Hand-over after visiting a maker of small precision parts.

They need a straight electric motor spindle to drill, mill and grind with small tools on CNC lathes and robot arms. We would build 3,000 a year. It is a premium product: accuracy and uptime matter more to them than price.

**Fit**
- Their split holder has a 30 mm bore for a 29.99 to 30.00 mm body, and jaws 15 mm wide.
- The first 15 mm behind the tool-side face may be at most 18 mm across, to reach beside shoulders.
- At most 200 mm long without tool and cord, and at most 700 g.

**Tools**
- Shanks are 3 mm now. The same spindle must later accept 6 mm shanks, pushed in 20 mm from the tool-side face.
- Operators change tools with 12 and 14 mm spanners, 2.5 mm thick and 100 mm long.

**Duty**
- At least 50,000 rpm. At that speed, 250 W for 20 s and 150 W all shift.
- 40 N sideways on the tool, 10 mm ahead of the spindle, or 40 N of drilling thrust.
- Coolant spray and fine swarf: IP57 while running.
- Worn bearings are renewed at our works; the spindle isn't thrown away.

**Controller and cord, which they already own**
- Three-phase supply, up to 36 V rms between lines and 8 A, with no sensor wires. It is isolated and fused, and trips on overload or loss of air.
- Dry, oil-free air at 2.5 to 3 bar, at most 35 L/min.
- The spindle's side of the plug has an M16.5x0.5 outside thread, three 1.5 mm pins on a 6 mm circle, a 2.4 mm air tube in the centre and a 3 mm keyway. The plug's coupling nut must seal against the spindle.

The designer's answer:

**What the duty asks of the shaft**

250 W at 50,000 rpm (5,236 rad/s) is 0.048 Nm. I rate the motor at 0.056 Nm and 60,000 rpm, which is 350 W, and take 50 N for both tool loads. That leaves margin on speed, peak power and both loads.

**Gripping a tool under a 14 mm spanner**

A standard ER11 mini chuck is the obvious choice, but its nut has an M13 thread. Under 14 mm flats that leaves 0.5 mm of wall. I draw a slimmer collet with a 6 degree taper and an M12x0.75 nut, which leaves 1.0 mm. The nut is 15.8 mm across. The price is that customers buy collets from us.

An 80 N pull on a 100 mm spanner is 8 Nm. I estimate that this pushes the collet home with 3.8 kN. The nut's smallest section, just behind its seat, is 50 mm², so it carries 76 MPa. Behind the collet the shaft is bored 6.8 mm, to 23.8 mm behind the nut's face, so a 6 mm shank has room.

**Three bearings, and a place for the holder**

The front bearings are a 12 x 21 x 5 angular-contact pair with ceramic balls, greased for life. Their mean diameter times speed is 16.5 x 60,000 = 990,000, about as far as I will take grease. A 15 x 24 pair would reach 1,170,000.

Side by side, the pair would leave 100 mm of shaft unsupported up to the rear bearing. Set 30 mm apart, they leave 70 mm. Bending frequency falls roughly with length squared, so the close pair would halve the critical speed. I estimate 120,000 rpm or more for the spread pair; half of that is running speed.

The spread also makes room for the holder. Between the spanner flats and the second bearing lie 18.6 mm of plain 30 mm body, enough for 15 mm jaws that squeeze no bearing seat.

With 50 N sideways, 42.4 mm ahead of the first bearing's centre, the pair carries 50 x 77.4 / 35 = 111 N and 61 N.

Two hardened spacers of equal length keep the preload that is ground into the pair. A locknut clamps the inner rings and the front cap clamps the outer ones. The cap's flange stays 0.4 mm off the housing, so the clamping force goes into the bearings.

The rear bearing, 5 x 13 x 4, slides in its seat as the shaft warms. A wave spring compressed 2 mm at 12 N/mm pushes it forward with 24 N. The front pair therefore sees 24 N forward at idle and 26 N rearward under 50 N of thrust.

**A rotor that passes through its own bearings**

If the rotor were thicker than the bearing bore, the front bearings could never be renewed without destroying it. So the rotor is 11.2 mm and the journal 12 mm.

Two poles need 1,000 Hz at 60,000 rpm; four would need 2,000 Hz and heat the iron more. A toothed core would give a stronger field, but also pulsing torque and losses in the teeth. I choose a plain ring of 0.2 mm electrical steel, 40 mm long, with the winding bonded inside it on a polyimide liner. The cost is a wide magnetic gap, which calls for strong NdFeB magnets. They sit under a titanium sleeve, which doesn't divert their field. Titanium rings at both ends give metal to remove in balancing.

The back EMF is an estimated 19 V a phase, or 33 V between lines. The winding's own drop at 6.5 A comes on top, and must be worked out before the 36 V available is shown to suffice. At 6.5 A the EMF gives 3 x 19 x 6.5 = 370 W, only 6% over the 350 W and before iron and air losses, so that peak isn't shown either.

**One stream of air cools and seals**

A rubber lip on the 13 mm nose would rub at 34 m/s even at 50,000 rpm, and wear out. The cord already brings dry air, so nothing rubs. Air enters through the connector's 1.2 mm tube, which meters it together with the cord's hose. It flows through ports in the rear seat, along the winding, past the front bearings through drillings in the housing, and out through a stepped labyrinth with 0.25 mm radial gaps. At an estimated 28 L/min it leaves the 10.4 mm² nose gap at about 45 m/s, against the coolant. A narrow throat between the two spacers keeps most of it out of the bearings. O-rings close the body's joint, the rear cover and the connector, and threadlocker seals the front cap's thread; the body's 1 mm cords are squeezed into 0.75 mm, a quarter.

**Why the body is two tubes**

One tube would save a joint. But the 1.5 mm air drillings behind the second bearing would then start 95 mm down the bore. With a seam they start 14 mm in. The tubes join by an M27x0.75 thread, a ground pilot with 0.01 mm of clearance, and a shoulder. The body is relieved to 29.9 mm over this joint, so that a holder doesn't bear on it.

**Making 3,000 a year**

That number suits bar turning and grinding, with little tooling. Housings, shaft, collet nut, spacers, labyrinth ring, locknuts and rear seat are stainless 420, turned soft, hardened, then ground where they locate. This asks for reliefs at shoulders and thread ends. Both front bearing seats are ground in one holding from the front. The front cap is blackened C45, the rear cover free-cutting stainless 303, the dust cap aluminium. Connector shell, insert ring and contacts are plated brass. Three jobs need real tooling: the stamped core rings, the pressed magnets, and the PPS insert moulded round contacts and air tube, which needs draft and no undercuts.

Bearings, wave spring, O-rings and the 3 mm test pin are bought.

**Order of assembly**

1. Front balance ring, magnets, sleeve and rear ring go onto the shaft from its tail. Labyrinth ring, bearings and spacers follow over the finished rotor, and the locknut closes the stack. This unit is balanced on its own bearings and not taken apart again.
2. It slides into the front housing, and the cap clamps it.
3. Stator and rear seat are bonded into the motor housing, which screws on over the rotor.
4. Rear bearing, locknut, washer, spring and dust cap go in from behind, then cover and connector shell.
5. The leads are soldered outside the shell. The insert goes in with one turn, which coils them, and its ring holds it.
6. The collet snaps into its nut, and both go on the nose.

**Check against the brief**

- Holder: met. Body 30 mm, ground to the holder's limits, with 18.6 mm of plain length for 15 mm jaws.
- Nose: met, 15.8 mm at most over the first 15 mm.
- Length: met, 175.4 mm from nut to connector end.
- Mass: met, 575 g within a tenth, so 633 g at worst.
- Shanks: 3 mm met. For 6 mm the shaft has the room; that collet is still to be drawn.
- Spanners: met. The nut's flats are 3 mm wide, the shaft's 3.5 mm.
- Speed: rated 60,000 rpm; critical speed to be tested.
- Power at 50,000 rpm: 0.056 Nm gives 293 W at peak. At 4 A, torque falls with current to about 0.034 Nm, or 180 W continuously. Peak torque and winding temperature are to be tested.
- Tool loads: at 50 N, bending reaches about 13 MPa in the shaft and 50 x 10.4 / 2.65 = 196 MPa in a 3 mm tool shank. Even tripled at a notch, the shaft's stress is far below the fatigue strength of hardened 420. Bearing life is to be worked out at 111 N, then tested.
- IP57 and air flow: to be tested. 28 L/min, against 35 allowed, is an estimate that hangs on the cord's hose; its bore and length must be asked for.
- Supply: 6.5 A is within 8 A; the voltage is to be worked out, then tested.
- Plug: met on thread, pins, tube and keyway; its coupling nut closes on an O-ring at the shell's foot.
- Bearing renewal: met, but only at the works, because the connector must be unsoldered and the rotor balanced again.
- Accuracy: open. The maker must name a runout limit, and runout at the test pin be measured against it.
- Price: not costed.

Three weak spots remain. The winding has no temperature sensor and relies on the controller's overload trip, which the maker must set to 4 A continuously and 6.5 A for 30 s. The nose is sealed only while air flows, so they must agree to keep it on whenever coolant runs. And a holder clamped over a bearing seat can still spoil the bearing; the body needs its clamping length marked, which isn't in the model yet.

design.py (build123d, millimetres) builds the pieces and their assembly, and ends with product, the parts list, where each made piece names the folder of its shop programs. Its other words: bodies: what moves as one, the first standing still; joins: how the copies of a body hold; joints: a tree, each at 0 in the pose drawn; after: joints that move first; holds_by: the pair that keeps a setting, or hand, or load; flexible: thin and springy; stops: copies that meet at the end of a range; order: each copy with the way it comes from, and how far; show: about six seconds of the product at work; stands: false if it is held, hung or bolted down; mounted: what a wall, door or bench holds; comes_out: pulls right out; part_of: the larger machine; yearly: how many are made in a year; spec: the ratings, loads, sizes and flows of such a product; harnesses: wires and cables with their ends, holds and runs, cut to length.

FILE: design.py
"""Straight 30 mm brushless motor spindle, 60,000 rpm, 350 W, air cooled.

Each piece stands on its front face, with its axis along z. A section is its outside and its inside,
front to back, as (diameter, z) or (diameter, z, chamfer). A groove is (floor diameter, z, width).
A thread is (diameter, pitch). Names that end in _X are distances behind the face of the collet nut.
"""
from math import cos, hypot, radians, sin, tan

from build123d import *


# Body
BODY_D, BODY_FLATS, LENGTH = 30, 27, 166.9
AXIS_Z = BODY_D / 2
CAP_X, FRONT_X, SEAM_X = 17.4, 21.2, 85.5
FRONT_FLAT_X, MOTOR_FLAT_X, MOTOR_FLAT_ANGLE = 43.3, 107.3, 23
FLAT_W, FLAT_FLANK = 3.5, 30
BAND_D, BAND_L = 29.9, 12  # relieved, so that a holder doesn't bear on the screwed joint
M27, BODY_PITCH = 27, 0.75
BODY_THREAD, BODY_CORE = (M27, BODY_PITCH), M27 - BODY_PITCH
RELIEF_W, RELIEF_IN, RELIEF_OUT = 1.5, 27.2, 25.8
PILOT_BORE, PILOT_D, PILOT_L = 27.5, 27.49, 5
SEAL_D, SEAL_CORD, SEAL_W, SEAL_LAND = 26, 1, 1.5, 1.5  # O-ring 26 x 1 and its groove
PILOT_MOUTH = [(M27, -PILOT_L - 1), (PILOT_BORE, -PILOT_L - 0.7), (PILOT_BORE, -0.8), (PILOT_BORE + 0.6, 0)]  # with its lead-in
EDGE, FINE_PITCH = 0.2, 0.5

# Bearings of ISO 15: bore, inner ring, outside, width. Each is matched to its journal and seat
JOURNAL, FRONT_RACE, FRONT_SEAT, FRONT_W = 12, 14.9, 21, 5  # 71801
TAIL, REAR_RACE, REAR_SEAT, REAR_W = 5, 7.6, 13, 4  # 719/5
FRONT_BEARING, REAR_BEARING = (JOURNAL, FRONT_RACE, FRONT_SEAT, FRONT_W), (TAIL, REAR_RACE, REAR_SEAT, REAR_W)
BALL_D = 2.4
BEARING_X, SPACER_L, REAR_BEARING_X = 29.5, 30, 140
SPACER_X = BEARING_X + FRONT_W
SHOULDER_X = SPACER_X + SPACER_L + FRONT_W
INNER_LAND, OUTER_LAND = 14.5, 18.5  # what bears on the front rings

# Spacers: equal in length within 0.002, so that the matched pair keeps the preload that is ground into it.
# Locknut and cap each clamp with 1 kN, and the two spacers give alike under it
SPACER_BORE, SPACER_D = JOURNAL + 0.004, FRONT_SEAT - 0.04  # what turns is honed to the journal
INNER_SPACER = ([(INNER_LAND, 0, 0.1), (INNER_LAND, SPACER_L, 0.1)], [(SPACER_BORE, 0, 0.1), (SPACER_BORE, SPACER_L, 0.1)])
THROAT_D, THROAT_Z = INNER_LAND + 0.2, 1.5  # the throat keeps the air from blowing through the bearings
SPACER_LAND = 5
SPACER_WAIST = (17, SPACER_LAND, SPACER_L - 2 * SPACER_LAND)  # the air passes round it
OUTER_SPACER = ([(SPACER_D, 0, EDGE), (SPACER_D, SPACER_L, EDGE)],
                [(OUTER_LAND, 0, 0.1), (OUTER_LAND, THROAT_Z, 0.8), (THROAT_D, THROAT_Z, EDGE), (THROAT_D, SPACER_L - THROAT_Z, EDGE),
                 (OUTER_LAND, SPACER_L - THROAT_Z, 0.8), (OUTER_LAND, SPACER_L, 0.1)])

PIN_D, PIN_L, PIN_EDGE, PIN_X = 3, 30, 0.3, -15.4
GAUGE_D, GAUGE_X, COLLET_L = 9.5, 5.3, 16
TAPER, HEAD_TAPER = 2 * tan(radians(6)), 2 * tan(radians(30))
HEAD_D, HEAD_L, NECK_W = 9.4, 1.5, 1.6
COLLET_GROOVE = (8.2, HEAD_L, NECK_W)
CONE_Z = HEAD_L + NECK_W
CONE_D, FACE_D = GAUGE_D + TAPER * (GAUGE_X - CONE_Z), HEAD_D - HEAD_TAPER * HEAD_L
GRIP_L, COLLET_BACK_BORE, SLIT_W, SLIT_L = 11, 4, 0.4, 14
COLLET = ([(FACE_D, 0), (HEAD_D, HEAD_L), (HEAD_D, CONE_Z), (CONE_D, CONE_Z),
           (GAUGE_D - TAPER * (COLLET_L - GAUGE_X), COLLET_L)],
          [(PIN_D, 0), (PIN_D, GRIP_L), (COLLET_BACK_BORE, GRIP_L + 0.2), (COLLET_BACK_BORE, COLLET_L)])

# Collet nut: its counterbore passes over the shaft's shoulder, so that it can close a collet by 0.25
M12, NOSE_PITCH = 12, 0.75
NOSE_THREAD, NOSE_D = (M12, NOSE_PITCH), 13
NUT_D, NUT_TIP_D, NUT_CONE, NUT_L, NUT_FLATS = 15.8, 11.4, 3.7, 12.4, 14
WAIST_D, WAIST_Z, WAIST_W = 15.3, 4.5, 3
WAIST = [(NUT_D, WAIST_Z - 0.25), (WAIST_D, WAIST_Z), (WAIST_D, WAIST_Z + WAIST_W), (NUT_D, WAIST_Z + WAIST_W + 0.25)]
NUT_MOUTH, RECESS_D, RECESS_Z, RECESS_W = 7.9, 10.2, 1.3, 0.8
LIP_D, LIP_W, LIP_OFFSET = HEAD_D - 0.2, 0.7, 0.35  # the collet snaps behind this off-centre lip, which draws it out
LIP_Z, LIP_END = RECESS_Z + RECESS_W, RECESS_Z + RECESS_W + LIP_W
POISE_D, POISE_W = 12, 1  # a second recess, ahead of the flats, balances the lip
POISE_OFFSET, NUT_THREAD_Z = -LIP_OFFSET * (LIP_D / POISE_D) ** 2 * LIP_W / POISE_W, LIP_END + POISE_W
NUT_CORE, LIP_CORE, NUT_BORE, NUT_THREAD_END = M12 - NOSE_PITCH, 8.4, NOSE_D + 0.25, 10.6
NUT_TRAVEL = GAUGE_X - NUT_THREAD_Z
NUT_SEAT = [(NUT_MOUTH, (NUT_MOUTH - FACE_D) / HEAD_TAPER), (FACE_D + HEAD_TAPER * RECESS_Z, RECESS_Z)]
NUT = ([(NUT_TIP_D, 0), (NUT_D, NUT_CONE), *WAIST, (NUT_D, NUT_L, 0.4)],
       [(NUT_MOUTH, 0), *NUT_SEAT, (LIP_CORE, LIP_Z), (LIP_CORE, LIP_END), (NUT_CORE, LIP_END), (NUT_CORE, NUT_THREAD_Z),
        (M12, NUT_THREAD_Z), (M12, NUT_THREAD_END, 0.1), (NUT_BORE, NUT_THREAD_END), (NUT_BORE, NUT_L, 0.1)])

# Rotor: magnets and sleeve are bonded; each titanium ring is pressed onto a seat of its own
CORE_X, CORE_L = 88, 40
ROTOR_D, SLEEVE_BORE, MAGNET_D, MAGNET_BORE, MAGNET_L = 11.2, 10.6, 10.55, 6.6, CORE_L / 2
BALANCE_BORE, FRONT_BALANCE_BORE, BALANCE_L, BALANCE_FIT = 6.5, 7, 4, 0.02
BALANCE_RING, FRONT_BALANCE_RING = [([(ROTOR_D, 0, EDGE), (ROTOR_D, BALANCE_L, EDGE)], [(bore, 0, 0.3), (bore, BALANCE_L, 0.3)])
                                    for bore in (BALANCE_BORE, FRONT_BALANCE_BORE)]

# Labyrinth ring: the locknut clamps it between the shaft's collar and the first bearing
COLLAR_X, LABYRINTH_X, RADIAL_GAP, AXIAL_GAP = 20.5, 23, 0.25, 0.5
LABYRINTH_L, SLINGER_D = BEARING_X - LABYRINTH_X, OUTER_LAND - 2 * RADIAL_GAP
SLINGER_L, SLINGER_GROOVE = 4, (16.5, 1.5, 1)
LABYRINTH = ([(SLINGER_D, 0, EDGE), (SLINGER_D, SLINGER_L, EDGE), (INNER_LAND, SLINGER_L), (INNER_LAND, LABYRINTH_L, 0.1)],
             [(SPACER_BORE, 0, 0.1), (SPACER_BORE, LABYRINTH_L, 0.1)])

# Shaft: its mouth is the gauge line of the collet's taper
SHAFT_FLATS, SHAFT_FLAT_Z, SHAFT_FLAT_W = 12, 8.4, 3.5
SOCKET_D, SOCKET_L, SOCKET_POINT, CENTRE_D = 6.8, 18.5, tan(radians(20)), 2.5
LOCK_THREAD, TAIL_THREAD = (JOURNAL, FINE_PITCH), (TAIL, FINE_PITCH)
LOCKNUT_L, TAIL_NUT_L = 5, 5
ROTOR_FIT, FRONT_FIT, STEM_D, NECK_D = BALANCE_BORE + BALANCE_FIT, FRONT_BALANCE_BORE + BALANCE_FIT, 10.5, 6.4
NOSE_Z, COLLAR_Z, JOURNAL_Z = NUT_THREAD_END + NUT_TRAVEL - GAUGE_X, COLLAR_X - GAUGE_X, LABYRINTH_X - GAUGE_X
LOCK_Z, MAGNET_Z, TAIL_Z = SHOULDER_X - GAUGE_X, CORE_X - GAUGE_X, REAR_BEARING_X - GAUGE_X
LOCK_END, ROTOR_Z, ROTOR_END = LOCK_Z + LOCKNUT_L + 0.5, MAGNET_Z - BALANCE_L, MAGNET_Z + CORE_L + BALANCE_L
SHAFT_L = TAIL_Z + REAR_W + TAIL_NUT_L + 0.2
NOSE_RELIEF = (11, NOSE_Z - 1.2, 1.2)
JOURNAL_RELIEF = (11.9, SPACER_X + SPACER_LAND - GAUGE_X, SPACER_L - 2 * SPACER_LAND)  # between the bearings' seats
SHAFT_RELIEFS = [(11.6, JOURNAL_Z, 1), (11.3, LOCK_Z - 0.5, 1), (4.7, TAIL_Z, 1), (4.3, TAIL_Z + REAR_W - 0.5, 1)]
SOCKET = [(GAUGE_D, 0), (SOCKET_D, (GAUGE_D - SOCKET_D) / TAPER)]
ROTOR_SEATS = [(FRONT_FIT, ROTOR_Z), (FRONT_FIT, MAGNET_Z - 0.4), (ROTOR_FIT, MAGNET_Z), (ROTOR_FIT, ROTOR_END),
               (NECK_D, ROTOR_END + 0.3), (NECK_D, TAIL_Z), (TAIL, TAIL_Z)]
SHAFT = ([(M12, 0, 0.5), (M12, NOSE_Z), (NOSE_D, NOSE_Z, 0.1), (NOSE_D, COLLAR_Z), (INNER_LAND, COLLAR_Z, 0.1),
          (INNER_LAND, JOURNAL_Z, 0.1), (JOURNAL, JOURNAL_Z), (JOURNAL, LOCK_END - 0.5), (STEM_D, LOCK_END),
          (STEM_D, ROTOR_Z, EDGE), *ROTOR_SEATS, (TAIL, SHAFT_L, 0.4)],
         [*SOCKET, (SOCKET_D, SOCKET_L), (0, SOCKET_L + SOCKET_D / 2 * SOCKET_POINT),
          (0, SHAFT_L - CENTRE_D / HEAD_TAPER), (CENTRE_D, SHAFT_L)])

# Hexagon locknuts
LOCKNUT_D, LOCKNUT_FLATS, TAIL_NUT_D, TAIL_NUT_FLATS = 16.3, 14, 8.2, 7
FRONT_LOCKNUT = ([(LOCKNUT_D, 0, 1.2), (LOCKNUT_D, LOCKNUT_L, 1.2)], [(JOURNAL, 0, 0.1), (JOURNAL, LOCKNUT_L, 0.1)])
REAR_LOCKNUT = ([(TAIL_NUT_D, 0, 0.65), (TAIL_NUT_D, TAIL_NUT_L, 0.65)], [(TAIL, 0, 0.1), (TAIL, TAIL_NUT_L, 0.1)])

# Front cap: its nose clamps the bearings while its flange stays off the housing
CAP_D, CAP_FLANGE, CAP_L = 29.4, FRONT_X - CAP_X - 0.4, BEARING_X - CAP_X
CAP_HOLE_D, CAP_HOLE_Z, CAP_HOLE_DEPTH, CAP_HOLE_ANGLE = 2, 1.5, 2.5, 15
CAP_BORE, CAP_NOSE_D, CAP_NOSE_Z = NOSE_D + 2 * RADIAL_GAP, FRONT_SEAT - 0.1, 9.1
STEP_BORE, STEP_Z, STEP_END = INNER_LAND + 2 * RADIAL_GAP, COLLAR_X - AXIAL_GAP - CAP_X, LABYRINTH_X - AXIAL_GAP - CAP_X
CAP_SLOTS, CAP_SLOT_W, CAP_SLOT_DEPTH = 4, 3, 2.8
CAP_RELIEF = (RELIEF_OUT, CAP_FLANGE, RELIEF_W)
CAP = ([(CAP_D, 0, 0.3), (CAP_D, CAP_FLANGE, 0.3), (M27, CAP_FLANGE), (M27, CAP_NOSE_Z, 0.5),
        (CAP_NOSE_D, CAP_NOSE_Z), (CAP_NOSE_D, CAP_L, EDGE)],
       [(CAP_BORE, 0, EDGE), (CAP_BORE, STEP_Z), (STEP_BORE, STEP_Z), (STEP_BORE, STEP_END),
        (OUTER_LAND, STEP_END), (OUTER_LAND, CAP_L, 0.1)])

# Front housing: the air passes each bearing through drillings and a short gallery; a shallow duct joins the two
FRONT_L = SEAM_X - FRONT_X
MOUTH_L, SHOULDER_Z = BEARING_X - FRONT_X - 1, SHOULDER_X - FRONT_X
BACK_Z = SHOULDER_Z + 2
GALLERY_D, GALLERY_W, DUCT_D, GALLERY_LEAD_IN, GALLERY_LAND = 25, 3, 23.5, 0.3, 1.5
GALLERY_Z, GALLERY_END = SPACER_X - FRONT_X + GALLERY_LAND, SHOULDER_Z - FRONT_W - GALLERY_LAND
DUCT = [(FRONT_SEAT, GALLERY_Z), (DUCT_D, GALLERY_Z), (DUCT_D, GALLERY_END), (FRONT_SEAT, GALLERY_END, GALLERY_LEAD_IN)]
GALLERIES = [(GALLERY_D, z, GALLERY_W) for z in (GALLERY_Z, GALLERY_END - GALLERY_W)]
AIR_HOLES, AIR_HOLE_D, AIR_HOLE_R, AIR_HOLE_ANGLE, AIR_HOLE_DEPTH = 6, 1.5, 12.1, 30, 9
FRONT_RELIEFS = [(RELIEF_IN, MOUTH_L - RELIEF_W, RELIEF_W), (FRONT_SEAT + 0.4, SHOULDER_Z - 1, 1),
                 (RELIEF_IN, BACK_Z, RELIEF_W)]
FRONT_HOUSING = ([(BODY_D, 0, EDGE), (BODY_D, FRONT_L, 0.1)],
                 [(M27, 0, EDGE), (M27, MOUTH_L), (FRONT_SEAT, MOUTH_L, EDGE), *DUCT, (FRONT_SEAT, SHOULDER_Z),
                  (OUTER_LAND, SHOULDER_Z), (OUTER_LAND, BACK_Z, EDGE), (M27, BACK_Z), *[(d, FRONT_L + z) for d, z in PILOT_MOUTH]])

# Stator: slotless. The front end turns are long and slim, to pass the core; the rear ones are flared
CORE_D, CORE_BORE, LINER_D, LINER_BORE, LINER_L = 24.95, 19.5, 19.45, 19.15, 43
WINDING_BORE, WINDING_D, FRONT_TURNS_L, REAR_TURNS_D, REAR_TURNS_L = 12, 19.1, 11, 23, 7
PHASES, BELT_GAP, BELT_L = 3, 1, CORE_L + 2  # two belts a phase; the air passes between them
WINDING_L = FRONT_TURNS_L + BELT_L + REAR_TURNS_L
WINDING_X = CORE_X - (BELT_L - CORE_L) / 2 - FRONT_TURNS_L
LINER_X = WINDING_X + WINDING_L - REAR_TURNS_L - LINER_L

# Motor housing
SPIGOT_L, SPIGOT_BORE, STATOR_BORE, SEAT_BORE, SEAT_X, SEAT_FLANGE = 12, 23, 25, 26, 138.5, 6
MOTOR_X = SEAM_X - SPIGOT_L
MOTOR_L, CORE_Z, SEAT_Z, PILOT_Z = LENGTH - MOTOR_X, CORE_X - MOTOR_X, SEAT_X - MOTOR_X, SPIGOT_L - PILOT_L
REAR_THREAD_Z = MOTOR_L - 13
MOTOR_GROOVES = [(RELIEF_OUT, PILOT_Z - RELIEF_W, RELIEF_W), (SEAL_D, PILOT_Z + SEAL_LAND, SEAL_W)]
MOTOR_HOUSING = ([(M27, 0, 0.5), (M27, PILOT_Z), (PILOT_D, PILOT_Z + 0.4), (PILOT_D, SPIGOT_L),
                  (BODY_D, SPIGOT_L, 0.1), (BODY_D, MOTOR_L, 0.3)],
                 [(SPIGOT_BORE, 0, 0.5), (SPIGOT_BORE, CORE_Z), (STATOR_BORE, CORE_Z), (STATOR_BORE, SEAT_Z),
                  (SEAT_BORE, SEAT_Z), (SEAT_BORE, SEAT_Z + SEAT_FLANGE), (BODY_CORE, SEAT_Z + SEAT_FLANGE + 0.5),
                  (BODY_CORE, REAR_THREAD_Z), (M27, REAR_THREAD_Z), *[(d, MOTOR_L + z) for d, z in PILOT_MOUTH]])

# Rear seat, wave spring and dust cap: the spring bears in the cap and pushes the bearing forward, against the thrust of drilling
SEAT_D, SEAT_L, SEAT_FLOOR, SEAT_HOLE = SEAT_BORE - 0.02, 10.5, 1, 8
BOSS_D, BOSS_RELIEF = 15, (14.35, SEAT_FLANGE, RELIEF_W)
BOSS_THREAD, BOSS_CORE = (BOSS_D, FINE_PITCH), BOSS_D - FINE_PITCH
SLIDE_BORE = REAR_SEAT + 0.01  # the outer ring slides as the shaft warms
PORTS, PORT_D, PORT_MOUTH, PORT_R = 6, 3, 3.6, 10  # for the air and the leads
SEAT = ([(SEAT_D, 0, EDGE), (SEAT_D, SEAT_FLANGE, EDGE), (BOSS_D, SEAT_FLANGE), (BOSS_D, SEAT_L, 0.35)],
        [(SEAT_HOLE, 0, EDGE), (SEAT_HOLE, SEAT_FLOOR), (SLIDE_BORE, SEAT_FLOOR), (SLIDE_BORE, SEAT_L, EDGE)])
DUST_D, DUST_L, DUST_DEPTH, DUST_THREAD_END = 17, 7.8, 6, 4.7
WASHER_D, WASHER_BORE, WASHER_T = 12.6, 10, 0.5
WAVE_D, WAVE_BORE, WAVE_T, WAVE_FREE, WAVE_TURNS, WAVES = 12.6, 10, 0.35, 8, 8, 2.5  # 12 N/mm, 640 MPa as fitted
WASHER_X = REAR_BEARING_X + REAR_W
WAVE_X, WAVE_BITE = WASHER_X + WASHER_T, 0.15  # it is drawn a little into washer and cap
WAVE_FITTED = SEAT_X + SEAT_FLANGE + DUST_DEPTH - WAVE_X
SLOT_W, SLOT_DEPTH = 1.5, 0.8  # for a screwdriver
DUST_CAP = ([(DUST_D, 0, 0.1), (DUST_D, DUST_L, 0.6)],
            [(BOSS_D, 0, 0.1), (BOSS_D, DUST_THREAD_END), (BOSS_CORE, DUST_THREAD_END), (BOSS_CORE, DUST_DEPTH),
             (0, DUST_DEPTH), (0, DUST_L)])

# Rear cover: its skirt clamps the rear seat
COVER_X = SEAT_X + SEAT_FLANGE
COVER_L = LENGTH - COVER_X
COVER_PILOT_Z, COVER_PILOT_D = COVER_L - PILOT_L, PILOT_BORE - 0.06
SKIRT_D, SKIRT_BORE, SKIRT_L, COVER_WALL = 25.8, 24, 11, 5.5
M15, SHELL_DEPTH, COVER_HOLE = 15, 4.5, 13
SHELL_THREAD = (M15, FINE_PITCH)
KEY_HOLE_D, KEY_HOLE_R, KEY_HOLE_DEPTH = 2.5, 11, 2.5  # for a face spanner
COVER_GROOVES = [(RELIEF_OUT, COVER_PILOT_Z - RELIEF_W, RELIEF_W), (SEAL_D, COVER_PILOT_Z + SEAL_LAND, SEAL_W)]
COVER_RELIEF = (M15 + 0.2, COVER_L - SHELL_DEPTH, RELIEF_W)
COVER = ([(SKIRT_D, 0, EDGE), (SKIRT_D, SKIRT_L), (M27, SKIRT_L + 0.6), (M27, COVER_PILOT_Z),
          (COVER_PILOT_D, COVER_PILOT_Z + 0.4), (COVER_PILOT_D, COVER_L, EDGE)],
         [(SKIRT_BORE, 0, EDGE), (SKIRT_BORE, COVER_L - COVER_WALL), (COVER_HOLE, COVER_L - COVER_WALL, EDGE),
          (COVER_HOLE, COVER_L - SHELL_DEPTH), (M15, COVER_L - SHELL_DEPTH), (M15, COVER_L, 0.3)])

# Connector shell: it seats on a shoulder in the cover. The O-ring at its foot seals the plug's coupling nut
SHELL_X = LENGTH - SHELL_DEPTH
PLUG_D, SHELL_L, SHELL_PILOT_D, SHELL_PILOT_Z = 16.5, 13, 15.9, 9.8
SHELL_CORD, SHELL_COLLAR_Z, SHELL_THREAD_L = 1.5, SHELL_DEPTH + 1.2, SHELL_DEPTH + 0.2
SHELL_COLLAR_D, PLUG_THREAD_Z = 15.8, 6.8  # the coupling nut's thread passes over the collar
SHELL_GROOVE = (15.4, PLUG_THREAD_Z - 0.5, 0.5)
RING_D = 13
PLUG_THREAD, RING_THREAD = (PLUG_D, FINE_PITCH), (RING_D, FINE_PITCH)
INSERT_SEAT, SHELL_MOUTH, RING_THREAD_Z, SHELL_MOUTH_Z = 12.5, 13.5, 4.2, 8
STUB_D, GLAND_D, SHELL_LEDGE = 9.5, 11, 1.5  # O-ring 9.5 x 1 seals the insert's stub
GLAND_END = SHELL_LEDGE + SEAL_W
SHELL_HOLE, KEY_D, KEY_FLAT, KEY_CORNER = 7.5, 9.4, 1, 1.5  # a flat keys the insert
KEYWAY_W, KEYWAY_R, KEYWAY_L, KEYWAY_CORNER = 3, 7.25, 4.5, 0.75  # keys the plug
SHELL = ([(M15, 0, 0.35), (M15, SHELL_COLLAR_Z), (SHELL_COLLAR_D, SHELL_COLLAR_Z), (SHELL_COLLAR_D, PLUG_THREAD_Z),
          (PLUG_D, PLUG_THREAD_Z), (PLUG_D, SHELL_PILOT_Z - 0.3), (SHELL_PILOT_D, SHELL_PILOT_Z), (SHELL_PILOT_D, SHELL_L, 0.3)],
         [(SHELL_HOLE, 0), (SHELL_HOLE, SHELL_LEDGE), (GLAND_D, SHELL_LEDGE), (GLAND_D, GLAND_END, EDGE),
          (INSERT_SEAT, GLAND_END), (INSERT_SEAT, RING_THREAD_Z), (RING_D, RING_THREAD_Z), (RING_D, SHELL_MOUTH_Z - 0.3),
          (SHELL_MOUTH, SHELL_MOUTH_Z), (SHELL_MOUTH, SHELL_L, 0.3)])

# Connector insert, its ring, the contacts and the air tube
INSERT_L, INSERT_PLAY, DRAFT, CONTACT_R = 6, 0.2, 1, 3
STUB_OUT = 1  # the insert stands out of the shell, for creepage from the solder cups
INSERT_X, INSERT_HEAD_Z = SHELL_X - STUB_OUT, STUB_OUT + GLAND_END
RING_BORE, RING_L = 10.5, 3
INSERT_RING = ([(RING_D, 0, 0.3), (RING_D, RING_L, 0.3)], [(RING_BORE, 0), (RING_BORE, RING_L)])
SHANK_D, SHANK_L, CONTACT_D, CONTACT_L = 1.8, 7.8, 1.5, 14.8
CUP_D, CUP_DEPTH, CUP_OUT = 1.1, 2, 2.3
CONTACT_X, CONTACT_GROOVE = INSERT_X - CUP_OUT, (1.3, 4, 1.5)  # the moulding locks into the groove
CONTACT = ([(SHANK_D, 0), (SHANK_D, SHANK_L), (CONTACT_D, SHANK_L), (CONTACT_D, CONTACT_L, 0.4)],
           [(CUP_D, 0), (CUP_D, CUP_DEPTH), (0, CUP_DEPTH + 0.2), (0, CONTACT_L)])
TUBE_D, TUBE_BORE, TUBE_L = 2.4, 1.2, 11  # with the cord's hose, its bore meters 28 L/min
TUBE_Z, TUBE_GROOVE = 1.5, (2, 1.5, 1)  # it ends inside the insert, away from the solder cups
TUBE_X = INSERT_X + TUBE_Z
TUBE = ([(TUBE_D, 0), (TUBE_D, TUBE_L, 0.3)], [(TUBE_BORE, 0), (TUBE_BORE, TUBE_L)])


def chamfered(section):
    """The outside and the inside of a section, with two points in place of each chamfered corner."""
    outside, inside = section
    loop, corners = outside + inside[::-1], []
    for k, (d, z, *size) in enumerate(loop):
        legs = [(p[0] - d, p[1] - z) for p in (loop[k - 1], loop[(k + 1) % len(loop)])]
        corners.append([(d + c * u / hypot(u / 2, w), z + c * w / hypot(u / 2, w)) for c in size for u, w in legs] or [(d, z)])
    return sum(corners[:len(outside)], []), sum(corners[len(outside):], [])[::-1]


def half_section(section):
    outside, inside = chamfered(section)
    with BuildSketch(Plane.XZ) as sketch:
        Polygon(*[(d / 2, z) for d, z in outside + inside[::-1]], align=None)
    return sketch.sketch


def ring(outside, bore, z, width, mode=Mode.ADD):
    with BuildSketch(Plane.XY.offset(z)) as sketch:
        Circle(outside / 2)
        Circle(bore / 2, mode=Mode.SUBTRACT)
    extrude(sketch.sketch, width, mode=mode)


def groove(d, z, width):
    ring(2 * BODY_D, d, z, width, Mode.SUBTRACT)


def recess(d, z, width, offset=0):
    with Locations((offset, 0, z + width / 2)):
        Cylinder(d / 2, width, mode=Mode.SUBTRACT)


def flats(across, z, width, count=2, flank=0):
    """Spanner flats from z on; the first faces +x."""
    depth = 2
    flare = depth * tan(radians(flank))
    with BuildSketch(*[Plane.XZ.rotated((0, 0, 360 * k / count)) for k in range(count)]) as notches:
        Polygon((across / 2, z), (across / 2 + depth, z - flare), (across / 2 + depth, z + width + flare),
                (across / 2, z + width), align=None)
    extrude(notches.sketch, BODY_D / 2, both=True, mode=Mode.SUBTRACT)


def hexagon(across, length):
    with BuildSketch() as sketch:
        RegularPolygon(across / 2, 6, major_radius=False)
    extrude(sketch.sketch, length, mode=Mode.INTERSECT)


def keyed(d, length, mode=Mode.ADD):
    """A round with a flat toward -x."""
    with BuildSketch() as sketch:
        Circle(d / 2)
        split(bisect_by=Plane.YZ.offset(KEY_FLAT - d / 2))
        fillet(sketch.vertices().group_by(Axis.X)[0], KEY_CORNER)
    extrude(sketch.sketch, length, mode=mode)


def driver_slot(z):
    with Locations((0, 0, z)):
        Box(BODY_D, SLOT_W, 2 * SLOT_DEPTH, mode=Mode.SUBTRACT)


def drilled(d, depth):
    """A blind hole with its drill point, down from each location."""
    with BuildPart(mode=Mode.PRIVATE) as hole:
        revolve(half_section(([(d, -depth), (d, 0)], [(0, -depth - 0.3 * d), (0, 0)])), Axis.Z)
    add(hole.part, mode=Mode.SUBTRACT)


def make_front_housing():
    with BuildPart() as housing:
        revolve(half_section(FRONT_HOUSING), Axis.Z)
        for sizes in FRONT_RELIEFS + GALLERIES:
            recess(*sizes)
        groove(BAND_D, FRONT_L - BAND_L, BAND_L)
        flats(BODY_FLATS, FRONT_FLAT_X - FRONT_X - FLAT_W / 2, FLAT_W, flank=FLAT_FLANK)
        with Locations(Location((0, 0, MOUTH_L), (180, 0, 0)), Location((0, 0, BACK_Z))):
            with PolarLocations(AIR_HOLE_R, AIR_HOLES, AIR_HOLE_ANGLE):
                drilled(AIR_HOLE_D, AIR_HOLE_DEPTH)
    return housing.part


def make_motor_housing():
    with BuildPart() as housing:
        revolve(half_section(MOTOR_HOUSING), Axis.Z)
        for sizes in MOTOR_GROOVES:
            groove(*sizes)
        flats(BODY_FLATS, MOTOR_FLAT_X - MOTOR_X - FLAT_W / 2, FLAT_W, flank=FLAT_FLANK)
    return housing.part


def make_front_cap():
    with BuildPart() as cap:
        revolve(half_section(CAP), Axis.Z)
        groove(*CAP_RELIEF)
        with Locations((0, 0, CAP_L)), PolarLocations(CAP_NOSE_D / 2, CAP_SLOTS):
            Box(4, CAP_SLOT_W, 2 * CAP_SLOT_DEPTH, mode=Mode.SUBTRACT)
        with PolarLocations(CAP_D / 2, 2), Locations(Location((0, 0, CAP_HOLE_Z), (0, 90, 0))):
            drilled(CAP_HOLE_D, CAP_HOLE_DEPTH)  # for a pin spanner
    return cap.part


def make_shaft():
    with BuildPart() as shaft:
        revolve(half_section(SHAFT), Axis.Z)
        for relief in (NOSE_RELIEF, JOURNAL_RELIEF, *SHAFT_RELIEFS):
            groove(*relief)
        flats(SHAFT_FLATS, SHAFT_FLAT_Z, SHAFT_FLAT_W)
    return shaft.part


def make_collet():
    with BuildPart() as collet:
        revolve(half_section(COLLET), Axis.Z)
        groove(*COLLET_GROOVE)
        for z, angle in ((SLIT_L / 2, 0), (COLLET_L - SLIT_L / 2, 45)):  # four slits from each end
            with Locations((0, 0, z)), PolarLocations(0, 2, angle, 180):
                Box(2 * GAUGE_D, SLIT_W, SLIT_L, mode=Mode.SUBTRACT)
    return collet.part


def make_collet_nut():
    with BuildPart() as nut:
        revolve(half_section(NUT), Axis.Z)
        recess(RECESS_D, RECESS_Z, RECESS_W)
        recess(LIP_D, LIP_Z, LIP_W, LIP_OFFSET)
        recess(POISE_D, LIP_END, POISE_W, POISE_OFFSET)
        flats(NUT_FLATS, WAIST_Z, WAIST_W, count=4)
    return nut.part


def make_labyrinth_ring():
    with BuildPart() as labyrinth:
        revolve(half_section(LABYRINTH), Axis.Z)
        groove(*SLINGER_GROOVE)
    return labyrinth.part


def make_inner_spacer():
    with BuildPart() as spacer:
        revolve(half_section(INNER_SPACER), Axis.Z)
    return spacer.part


def make_outer_spacer():
    with BuildPart() as spacer:
        revolve(half_section(OUTER_SPACER), Axis.Z)
        groove(*SPACER_WAIST)
    return spacer.part


def make_front_locknut():
    with BuildPart() as nut:
        revolve(half_section(FRONT_LOCKNUT), Axis.Z)
        hexagon(LOCKNUT_FLATS, LOCKNUT_L)
    return nut.part


def make_rear_locknut():
    with BuildPart() as nut:
        revolve(half_section(REAR_LOCKNUT), Axis.Z)
        hexagon(TAIL_NUT_FLATS, TAIL_NUT_L)
    return nut.part


def make_magnet():
    with BuildPart() as magnet:
        ring(MAGNET_D, MAGNET_BORE, 0, MAGNET_L)
        chamfer(magnet.edges().filter_by(GeomType.CIRCLE), 0.4)
    return magnet.part


def make_magnet_sleeve():
    with BuildPart() as sleeve:
        ring(ROTOR_D, SLEEVE_BORE, 0, CORE_L)
    return sleeve.part


def make_balance_ring():
    with BuildPart() as balance:
        revolve(half_section(BALANCE_RING), Axis.Z)
    return balance.part


def make_front_balance_ring():
    with BuildPart() as balance:
        revolve(half_section(FRONT_BALANCE_RING), Axis.Z)
    return balance.part


def make_stator_core():
    with BuildPart() as core:
        ring(CORE_D, CORE_BORE, 0, CORE_L)
    return core.part


def make_liner():
    with BuildPart() as liner:
        ring(LINER_D, LINER_BORE, 0, LINER_L)
    return liner.part


def make_winding():
    with BuildPart() as winding:
        with BuildSketch(Plane.XY.offset(FRONT_TURNS_L)):
            Circle(WINDING_D / 2)
            Circle(WINDING_BORE / 2, mode=Mode.SUBTRACT)
            with PolarLocations(0, PHASES):
                Rectangle(BODY_D, BELT_GAP, mode=Mode.SUBTRACT)
        extrude(amount=BELT_L)
        ring(WINDING_D, WINDING_BORE, 0, FRONT_TURNS_L)
        ring(REAR_TURNS_D, WINDING_BORE, WINDING_L - REAR_TURNS_L, REAR_TURNS_L)
    return winding.part


def make_rear_seat():
    with BuildPart() as seat:
        revolve(half_section(SEAT), Axis.Z)
        groove(*BOSS_RELIEF)
        with Locations(Location((0, 0, 0), (180, 0, 0)), Location((0, 0, SEAT_FLANGE))), PolarLocations(PORT_R, PORTS):
            CounterSinkHole(PORT_D / 2, PORT_MOUTH / 2, counter_sink_angle=90)
    return seat.part


def make_thrust_washer():
    with BuildPart() as washer:
        ring(WASHER_D, WASHER_BORE, 0, WASHER_T)
    return washer.part


def make_dust_cap():
    with BuildPart() as cap:
        revolve(half_section(DUST_CAP), Axis.Z)
        driver_slot(DUST_L)
    return cap.part


def make_rear_cover():
    with BuildPart() as cover:
        revolve(half_section(COVER), Axis.Z)
        for sizes in COVER_GROOVES:
            groove(*sizes)
        recess(*COVER_RELIEF)
        with Locations((0, 0, COVER_L)), PolarLocations(KEY_HOLE_R, 2):
            drilled(KEY_HOLE_D, KEY_HOLE_DEPTH)
    return cover.part


def make_connector_shell():
    with BuildPart() as shell:
        revolve(half_section(SHELL), Axis.Z)
        groove(*SHELL_GROOVE)
        keyed(KEY_D + INSERT_PLAY, SHELL_LEDGE, Mode.SUBTRACT)
        with BuildSketch(Plane.XY.offset(SHELL_L)):
            RectangleRounded(KEYWAY_R, KEYWAY_W, KEYWAY_CORNER, align=(Align.MIN, Align.CENTER))
        extrude(amount=-KEYWAY_L, mode=Mode.SUBTRACT)
    return shell.part


def make_connector_insert():
    contact, tube = make_contact(), make_air_tube()
    with BuildPart() as insert:
        with BuildSketch(Plane.XY.offset(INSERT_L)):
            Circle((INSERT_SEAT - INSERT_PLAY) / 2)
        extrude(amount=INSERT_HEAD_Z - INSERT_L, taper=DRAFT)
        with BuildSketch(Plane.XY.offset(INSERT_HEAD_Z)):
            Circle(STUB_D / 2)
        extrude(amount=INSERT_PLAY - SEAL_W)
        keyed(KEY_D, STUB_OUT + SHELL_LEDGE + INSERT_PLAY)
        Hole(TUBE_BORE / 2)
        with Locations((0, 0, TUBE_Z)):
            add(tube, mode=Mode.SUBTRACT)
        with Locations((0, 0, -CUP_OUT)), PolarLocations(CONTACT_R, PHASES):
            add(contact, mode=Mode.SUBTRACT)
    return insert.part


def make_insert_ring():
    with BuildPart() as retainer:
        revolve(half_section(INSERT_RING), Axis.Z)
        driver_slot(RING_L)
    return retainer.part


def make_contact():
    with BuildPart() as contact:
        revolve(half_section(CONTACT), Axis.Z)
        groove(*CONTACT_GROOVE)
    return contact.part


def make_air_tube():
    with BuildPart() as tube:
        revolve(half_section(TUBE), Axis.Z)
        groove(*TUBE_GROOVE)
    return tube.part


def make_test_pin():
    with BuildPart() as pin:
        Cylinder(PIN_D / 2, PIN_L, align=(Align.CENTER, Align.CENTER, Align.MIN))
        chamfer(pin.edges().filter_by(GeomType.CIRCLE), PIN_EDGE)
    return pin.part


def make_inner_ring(bore, race, outside, width):
    with BuildPart() as inner:
        ring(race, bore, 0, width)
        chamfer(inner.edges().filter_by(GeomType.CIRCLE).group_by(SortBy.RADIUS)[0], EDGE)
        with Locations((0, 0, width / 2)):
            Torus((bore + outside) / 4, BALL_D / 2, mode=Mode.SUBTRACT)
    return inner.part


def make_outer_ring(bore, race, outside, width):
    with BuildPart() as outer:
        ring(outside, race + 0.4, 0, width)
        chamfer(outer.edges().filter_by(GeomType.CIRCLE).group_by(SortBy.RADIUS)[-1], 0.3)
        with Locations((0, 0, width / 2)):
            Torus((bore + outside) / 4, BALL_D / 2 - 0.08)  # the row of balls, with running play
    return outer.part


def make_wave_spring():
    """One coiled strip: each crest meets a trough of the next turn, and the end turns lie level."""
    halves, height = round(2 * WAVES), WAVE_FITTED + 2 * WAVE_BITE - WAVE_T
    count, apart = halves * WAVE_TURNS, WAVE_T + 0.01
    pitch = (height + apart) / WAVE_TURNS
    troughs = [0 if k < halves else height + apart if k > count else pitch * (k / halves - 0.5) for k in range(count + halves)]
    peaks = [troughs[k + halves] - apart if k % 2 else troughs[k] for k in range(count + 1)]
    levels = [a + (b - a) * sin(radians(t)) ** 2 for a, b in zip(peaks, peaks[1:]) for t in (0, 30, 60)]
    step = radians(360 * WAVE_TURNS / len(levels))
    with BuildPart() as spring:
        with BuildLine() as rims:
            for r in (WAVE_BORE / 2, WAVE_D / 2):
                Spline([(r * cos(k * step), r * sin(k * step), z) for k, z in enumerate(levels)])
        extrude(Face.make_surface_from_curves(*rims.edges()), WAVE_T, dir=(0, 0, 1))
    return spring.part


def make_o_ring(bore, cord):
    with BuildPart() as seal:
        Torus((bore + cord) / 2, cord / 2)
    return seal.part


def at(x, angle=0, r=0):
    """A place along the spindle, r off its axis; the angle runs from the near side downward."""
    return Location((x, 0, AXIS_Z), (0, 90, angle - 90)) * Location((r, 0, 0))


def point(x, angle=0, r=0):
    return [round(v, 3) for v in at(x, angle, r).position]


def thread(size, start, end, male=False):
    return {"male": male, "d": size[0], "pitch": size[1], "from": [0, 0, start], "to": [0, 0, end]}


def made(folder, material, finish, *threads):
    return {"folder": folder, "material": material, "finish": finish} | ({"threads": list(threads)} if threads else {})


def from_front(*copies, travel=40):
    return {"put": list(copies), "from": [-1, 0, 0], "travel": travel}


def from_rear(*copies, travel=40):
    return {"put": list(copies), "from": [1, 0, 0], "travel": travel}


def phase_lead(k, name, colour):
    """Sleeved through the rear seat, held there by silicone, and led once round the dust cap: it stands 30 out of the shell
    to be soldered, and coils up as the insert goes in with one turn. The shrink sleeve on the joint isn't drawn"""
    angle = 360 * k / PHASES
    loop = [point(COVER_X + x, angle + turn, r) for x, turn, r in
            [(4, 20, PORT_R), (5, 60, PORT_R), (6.5, 120, PORT_R), (8, 180, PORT_R), (9, 240, 9.5), (9, 275, 7.5), (9.5, 310, 5)]]
    return {"name": f"Phase {name}", "after": "Rear seat-1",
            "ends": {"coil": {"on": "Winding-1", "by": "lead", "at": point(WINDING_X + WINDING_L, angle, PORT_R), "out": [1, 0, 0]},
                     "pin": {"on": f"Contact-{k + 1}", "by": "solder", "at": point(CONTACT_X, angle, CONTACT_R), "out": [-1, 0, 0]}},
            "holds": {"port": {"by": "glue", "on": "Rear seat-1", "at": point(COVER_X, angle, PORT_R), "along": [1, 0, 0]}},
            "runs": [{"via": ["coil", 8.5, "port"], "cover": "sleeve"}, ["port", 62, *loop, "pin"]],
            "wires": [[name, "coil.1", "pin.1", f"AWG20 PTFE {colour}", PEAK_AMPS]]}

if __name__ == "__main__":
    magnet, contact, body_seal = make_magnet(), make_contact(), make_o_ring(SEAL_D, SEAL_CORD)
    front_inner, front_outer = make_inner_ring(*FRONT_BEARING), make_outer_ring(*FRONT_BEARING)
    assembly = Compound(children=[
        at(FRONT_X, 90) * make_front_housing(),  # Front housing-1
        at(MOTOR_X, MOTOR_FLAT_ANGLE) * make_motor_housing(),  # Motor housing-1
        at(CAP_X, CAP_HOLE_ANGLE) * make_front_cap(),  # Front cap-1
        at(GAUGE_X) * make_shaft(),  # Shaft-1
        at(0) * make_collet(),  # Collet-1
        at(0) * make_collet_nut(),  # Collet nut-1
        at(PIN_X) * make_test_pin(),  # Test pin-1
        at(LABYRINTH_X) * make_labyrinth_ring(),  # Labyrinth ring-1
        *[at(x) * front_inner for x in (BEARING_X, SPACER_X + SPACER_L)],  # Front bearing inner ring
        *[at(x) * front_outer for x in (BEARING_X, SPACER_X + SPACER_L)],  # Front bearing outer ring
        at(SPACER_X) * make_inner_spacer(),  # Inner spacer-1
        at(SPACER_X) * make_outer_spacer(),  # Outer spacer-1
        at(SHOULDER_X) * make_front_locknut(),  # Front locknut-1
        at(CORE_X - BALANCE_L) * make_front_balance_ring(),  # Front balance ring-1
        at(CORE_X + CORE_L) * make_balance_ring(),  # Balance ring-1
        *[at(x) * magnet for x in (CORE_X, CORE_X + MAGNET_L)],  # Magnet
        at(CORE_X) * make_magnet_sleeve(),  # Magnet sleeve-1
        at(CORE_X) * make_stator_core(),  # Stator core-1
        at(LINER_X) * make_liner(),  # Liner-1
        at(WINDING_X) * make_winding(),  # Winding-1
        at(SEAT_X) * make_rear_seat(),  # Rear seat-1
        at(WAVE_X - WAVE_BITE) * make_wave_spring(),  # Wave spring-1
        at(WASHER_X) * make_thrust_washer(),  # Thrust washer-1
        at(REAR_BEARING_X) * make_inner_ring(*REAR_BEARING),  # Rear bearing inner ring-1
        at(REAR_BEARING_X) * make_outer_ring(*REAR_BEARING),  # Rear bearing outer ring-1
        at(REAR_BEARING_X + REAR_W) * make_rear_locknut(),  # Rear locknut-1
        at(COVER_X) * make_dust_cap(),  # Dust cap-1
        at(COVER_X) * make_rear_cover(),  # Rear cover-1
        *[at(x - PILOT_L + SEAL_LAND + SEAL_W / 2) * body_seal for x in (SEAM_X, LENGTH)],  # Body O-ring
        at(SHELL_X + (SHELL_DEPTH + SHELL_COLLAR_Z) / 2) * make_o_ring(M15, SHELL_CORD),  # Connector O-ring-1
        at(SHELL_X) * make_connector_shell(),  # Connector shell-1
        at(INSERT_X) * make_connector_insert(),  # Connector insert-1
        at(SHELL_X + SHELL_LEDGE + SEAL_W / 2) * make_o_ring(STUB_D, SEAL_CORD),  # Insert O-ring-1
        at(INSERT_X + INSERT_L) * make_insert_ring(),  # Insert ring-1
        *[at(CONTACT_X, 360 * k / PHASES, CONTACT_R) * contact for k in range(PHASES)],  # Contact
        at(TUBE_X) * make_air_tube(),  # Air tube-1
    ])

HARD, SOFT, BRASS, BRIGHT = "stainless steel 420", "stainless steel 303", "brass C360", "stainless steel"
FRONT_UNIT = {"bought": "hybrid ceramic angular contact ball bearing 71801 C P4 DB, 12 x 21 x 5, greased, "
                        "matched back-to-back pair with 25 N preload", "finish": "steel"}
REAR_UNIT = {"bought": "hybrid ceramic angular contact ball bearing 719/5 C P4, 5 x 13 x 4, greased", "finish": "steel"}
LINE_VOLTS, PEAK_AMPS = 36, 6.5  # rms, at 60,000 rpm and 350 W
NUT_LOOSE = 720  # degrees that free the collet
PIN_IN = round(GAUGE_X + SOCKET_L + ((SOCKET_D - PIN_D) / 2 + PIN_EDGE) * SOCKET_POINT - PIN_X - PIN_L + NOSE_PITCH * NUT_LOOSE / 360, 2)

product = {
    "name": "Straight brushless motor spindle, 30 mm",
    "yearly": 3000,
    "pieces": {
        "Front housing": made("front_housing", HARD, BRIGHT, thread(BODY_THREAD, 0, MOUTH_L - RELIEF_W),
                              thread(BODY_THREAD, BACK_Z + RELIEF_W, FRONT_L - PILOT_L - 1)),
        "Motor housing": made("motor_housing", HARD, BRIGHT, thread(BODY_THREAD, 0, PILOT_Z - RELIEF_W, male=True),
                              thread(BODY_THREAD, REAR_THREAD_Z, MOTOR_L - PILOT_L - 1)),
        "Front cap": made("front_cap", "steel C45", "blackened steel", thread(BODY_THREAD, CAP_FLANGE + RELIEF_W, CAP_NOSE_Z, male=True)),
        "Shaft": made("shaft", HARD, BRIGHT, thread(NOSE_THREAD, 0, NOSE_RELIEF[1], male=True),
                      thread(LOCK_THREAD, LOCK_Z, LOCK_END, male=True), thread(TAIL_THREAD, TAIL_Z + REAR_W, SHAFT_L, male=True)),
        "Collet": made("collet", "spring steel", "steel"),
        "Collet nut": made("collet_nut", HARD, BRIGHT, thread(NOSE_THREAD, NUT_THREAD_Z, NUT_THREAD_END)),
        "Labyrinth ring": made("labyrinth_ring", HARD, BRIGHT),
        "Inner spacer": made("inner_spacer", HARD, BRIGHT),
        "Outer spacer": made("outer_spacer", HARD, BRIGHT),
        "Front locknut": made("front_locknut", HARD, BRIGHT, thread(LOCK_THREAD, 0, LOCKNUT_L)),
        "Rear locknut": made("rear_locknut", HARD, BRIGHT, thread(TAIL_THREAD, 0, TAIL_NUT_L)),
        "Balance ring": made("balance_ring", "titanium grade 5", "titanium"),
        "Front balance ring": made("front_balance_ring", "titanium grade 5", "titanium"),
        "Magnet": made("magnet", "magnet NdFeB", "nickel"),  # grade N42UH
        "Magnet sleeve": made("magnet_sleeve", "titanium grade 5", "titanium"),
        "Stator core": made("stator_core", "electrical steel NO20", "steel"),
        "Liner": made("liner", "insulation winding", "#c98a1e plastic"),
        "Winding": made("winding", "copper winding", "copper"),
        "Rear seat": made("rear_seat", HARD, BRIGHT, thread(BOSS_THREAD, SEAT_FLANGE + RELIEF_W, SEAT_L, male=True)),
        "Thrust washer": made("thrust_washer", "stainless spring steel 301", BRIGHT),
        "Dust cap": made("dust_cap", "aluminium 6061-T6", "aluminium", thread(BOSS_THREAD, 0, DUST_THREAD_END)),
        "Rear cover": made("rear_cover", SOFT, BRIGHT, thread(BODY_THREAD, SKIRT_L, COVER_PILOT_Z - RELIEF_W, male=True),
                           thread(SHELL_THREAD, COVER_L - SHELL_DEPTH, COVER_L)),
        "Connector shell": made("connector_shell", BRASS, "#85858a nickel", thread(SHELL_THREAD, 0, SHELL_THREAD_L, male=True),
                                thread(PLUG_THREAD, PLUG_THREAD_Z, SHELL_PILOT_Z, male=True),
                                thread(RING_THREAD, RING_THREAD_Z, SHELL_MOUTH_Z)),
        "Connector insert": made("connector_insert", "PPS-GF40", "black plastic"),
        "Insert ring": made("insert_ring", BRASS, "nickel", thread(RING_THREAD, 0, RING_L, male=True)),
        "Contact": made("contact", BRASS, "gold"),
        "Air tube": made("air_tube", "stainless steel 304", BRIGHT),
        "Test pin": {"bought": f"ISO2338 {PIN_D}x{PIN_L}", "finish": BRIGHT},
        "Front bearing inner ring": FRONT_UNIT | {"grams": 2},
        "Front bearing outer ring": FRONT_UNIT | {"grams": 3.5},
        "Rear bearing inner ring": REAR_UNIT | {"grams": 0.7},
        "Rear bearing outer ring": REAR_UNIT | {"grams": 1.5},
        "Wave spring": {"bought": f"crest-to-crest wave spring {WAVE_D} x {WAVE_BORE} x {WAVE_T}, {WAVE_TURNS} turns of {WAVES} waves, "
                                  f"free {WAVE_FREE}, 24 N at {WAVE_FITTED}",
                        "material": "stainless spring steel 301", "finish": "steel", "flexible": True},
        "Insert O-ring": {"bought": f"ORING {STUB_D}x{SEAL_CORD}", "material": "rubber FKM", "finish": "black rubber"},
        "Body O-ring": {"bought": f"ORING {SEAL_D}x{SEAL_CORD}", "material": "rubber FKM", "finish": "black rubber"},
        "Connector O-ring": {"bought": f"ORING {M15}x{SHELL_CORD}", "material": "rubber FKM", "finish": "#14283c rubber"},
    },
    "bodies": {
        "housing": ["Front housing-1"],
        "rotor": ["Shaft-1", "Labyrinth ring-1", "Front bearing inner ring-1", "Front bearing inner ring-2", "Inner spacer-1",
                  "Front locknut-1", "Front balance ring-1", "Balance ring-1", "Magnet-1", "Magnet-2", "Magnet sleeve-1",
                  "Rear bearing inner ring-1", "Rear locknut-1"],
        "chuck": ["Collet nut-1", "Collet-1"],  # the collet doesn't turn with the nut, and follows it out 0.6 late
        "tool": ["Test pin-1"],
    },
    "joins": [
        ["Collet-1", "Collet nut-1", "snap"],
        ["Front balance ring-1", "Shaft-1", "press"],
        ["Balance ring-1", "Shaft-1", "press"],
        *[[f"Magnet-{k}", "Shaft-1", "glue"] for k in (1, 2)],
        *[[f"Magnet-{k}", "Magnet sleeve-1", "glue"] for k in (1, 2)],
        ["Stator core-1", "Motor housing-1", "glue"],
        ["Liner-1", "Stator core-1", "glue"],
        ["Winding-1", "Liner-1", "glue"],
        ["Rear seat-1", "Motor housing-1", "glue"],  # slid in by hand, ports in line with the leads; the cover then clamps it
        *[["Connector insert-1", f"Contact-{k + 1}", "overmould"] for k in range(PHASES)],
        ["Connector insert-1", "Air tube-1", "overmould"],
        ["Front locknut-1", "Shaft-1", "glue"],
        ["Rear locknut-1", "Shaft-1", "glue"],
        ["Front cap-1", "Front housing-1", "glue"],
        ["Motor housing-1", "Front housing-1", "glue"],
        ["Dust cap-1", "Rear seat-1", "glue"],
        ["Rear cover-1", "Motor housing-1", "glue"],
        ["Connector shell-1", "Rear cover-1", "glue"],
        ["Insert ring-1", "Connector shell-1", "glue"],
    ],
    "joints": [
        {"name": "spindle", "type": "hinge", "on": "housing", "moves": "rotor", "at": point(BEARING_X), "axis": [-1, 0, 0]},
        {"name": "nut", "type": "screw", "on": "rotor", "moves": "chuck", "at": point(GAUGE_X), "axis": [-1, 0, 0],
         "pitch": NOSE_PITCH, "range": [0, 3240], "comes_out": True},
        {"name": "tool change", "type": "slide", "on": "chuck", "moves": "tool", "at": point(0), "axis": [-1, 0, 0],
         "range": [-PIN_IN, 20], "after": {"nut": NUT_LOOSE}, "comes_out": True, "holds_by": ["Collet-1", "Test pin-1"]},
    ],
    "stops": [{"joint": "nut", "at": 0, "between": ["Collet-1", "Shaft-1"]},
              {"joint": "tool change", "at": -PIN_IN, "between": ["Test pin-1", "Shaft-1"]}],
    "harnesses": [phase_lead(k, *phase) for k, phase in enumerate([("U", "red"), ("V", "white"), ("W", "black")])],
    "order": [  # threaded pieces are screwed along their move, and O-rings stretched on
        {"put": ["Front housing-1"]},
        {"group": "shaft unit", "steps": [
            {"put": ["Shaft-1"]},
            *[from_rear(copy, travel=70) for copy in ("Front balance ring-1", "Magnet-1", "Magnet-2", "Magnet sleeve-1", "Balance ring-1")],
            from_rear("Labyrinth ring-1", travel=130),
            from_rear("Front bearing inner ring-1", "Front bearing outer ring-1", travel=125),
            from_rear("Inner spacer-1", travel=125),
            from_rear("Outer spacer-1", travel=125),
            from_rear("Front bearing inner ring-2", "Front bearing outer ring-2", travel=90),
            from_rear("Front locknut-1", travel=90)]},
        from_front("@shaft unit", travel=135),  # balanced as a whole on its own bearings, and not taken apart again
        from_front("Front cap-1"),
        {"group": "stator", "steps": [
            {"put": ["Stator core-1"]}, from_rear("Liner-1", travel=50), from_rear("Winding-1", travel=60)]},
        {"group": "motor", "steps": [
            {"put": ["Motor housing-1"]}, from_rear("@stator", travel=95), from_rear("Rear seat-1"), from_front("Body O-ring-1")]},
        from_rear("@motor", travel=80),
        from_rear("Rear bearing inner ring-1", "Rear bearing outer ring-1"),  # the outer ring's thrust face to the rear
        from_rear("Rear locknut-1"),
        from_rear("Thrust washer-1"),
        from_rear("Wave spring-1"),
        from_rear("Dust cap-1"),
        {"group": "cover", "steps": [{"put": ["Rear cover-1"]}, from_front("Body O-ring-2")]},
        from_rear("@cover"),
        {"group": "shell", "steps": [{"put": ["Connector shell-1"]}, from_front("Connector O-ring-1")]},
        from_rear("@shell"),
        {"group": "connector", "steps": [
            {"put": ["Contact-1", "Contact-2", "Contact-3", "Air tube-1"]},
            from_front("Connector insert-1"),  # moulded round them
            from_front("Insert O-ring-1")]},
        from_rear("@connector"),
        from_rear("Insert ring-1"),
        {"group": "chuck", "steps": [
            {"put": ["Collet nut-1"]},  # the collet is tilted in and springs over the lip
            {"put": ["Collet-1"], "path": [[0.5, 0, 0], [0, -LIP_OFFSET, 0], [20, 0, 0]]}]},
        from_front("@chuck"),  # the nut stays loose until the pin is in
        from_front("Test pin-1"),
    ],
    "show": [
        {"move": {"nut": NUT_LOOSE}, "seconds": 0.8},
        {"move": {"tool change": 20}, "seconds": 0.7},
        {"move": {"tool change": 0}, "seconds": 0.7},
        {"move": {"nut": 0}, "seconds": 0.8},
        {"move": {"spindle": 2160}, "seconds": 3, "steady": True},
    ],
    "stands": False,
    "mounted": ["Front housing-1"],  # in a split holder, between the bearing seats; the holder earths it
    "part_of": "CNC lathe",
    "spec": {
        # The volts are three-phase, between lines, from an isolating controller outside. It has the fuse, allows the peak
        # output of 350 W for 30 s and 4 A (210 W) without end, and stops on overload or loss of air.
        # The grams hold within a tenth. IP57 needs the plug on and the air flowing.
        "size": [SHELL_X + SHELL_L - PIN_X, BODY_D, BODY_D], "grams": 575, "volts": LINE_VOLTS, "watts": 350, "rpm": 60000, "ip": 57,
        "mates": [["Front housing-1", "plain shank 30"], ["Collet-1", "plain bore 3"], ["Shaft-1", "M12x0.75"],
                  ["Collet nut-1", "M12x0.75"], ["Connector shell-1", "M16.5x0.5"]],
        "loads": [{"on": "Test pin-1", "newtons": 50, "way": [0, 0, -1], "at": point(PIN_X + 5)},
                  {"on": "Test pin-1", "newtons": 50, "way": [1, 0, 0], "at": point(PIN_X)},
                  {"joint": "spindle", "newton_metres": 0.056},
                  {"in": "Motor housing-1", "bar": 3}],  # with the nose blocked
        "flows": [{"of": "air", "bar": 3, "in": point(TUBE_X + TUBE_L - 1), "out": point(CAP_X + 0.5, 90, (NOSE_D + RADIAL_GAP) / 2)}],
    },
}
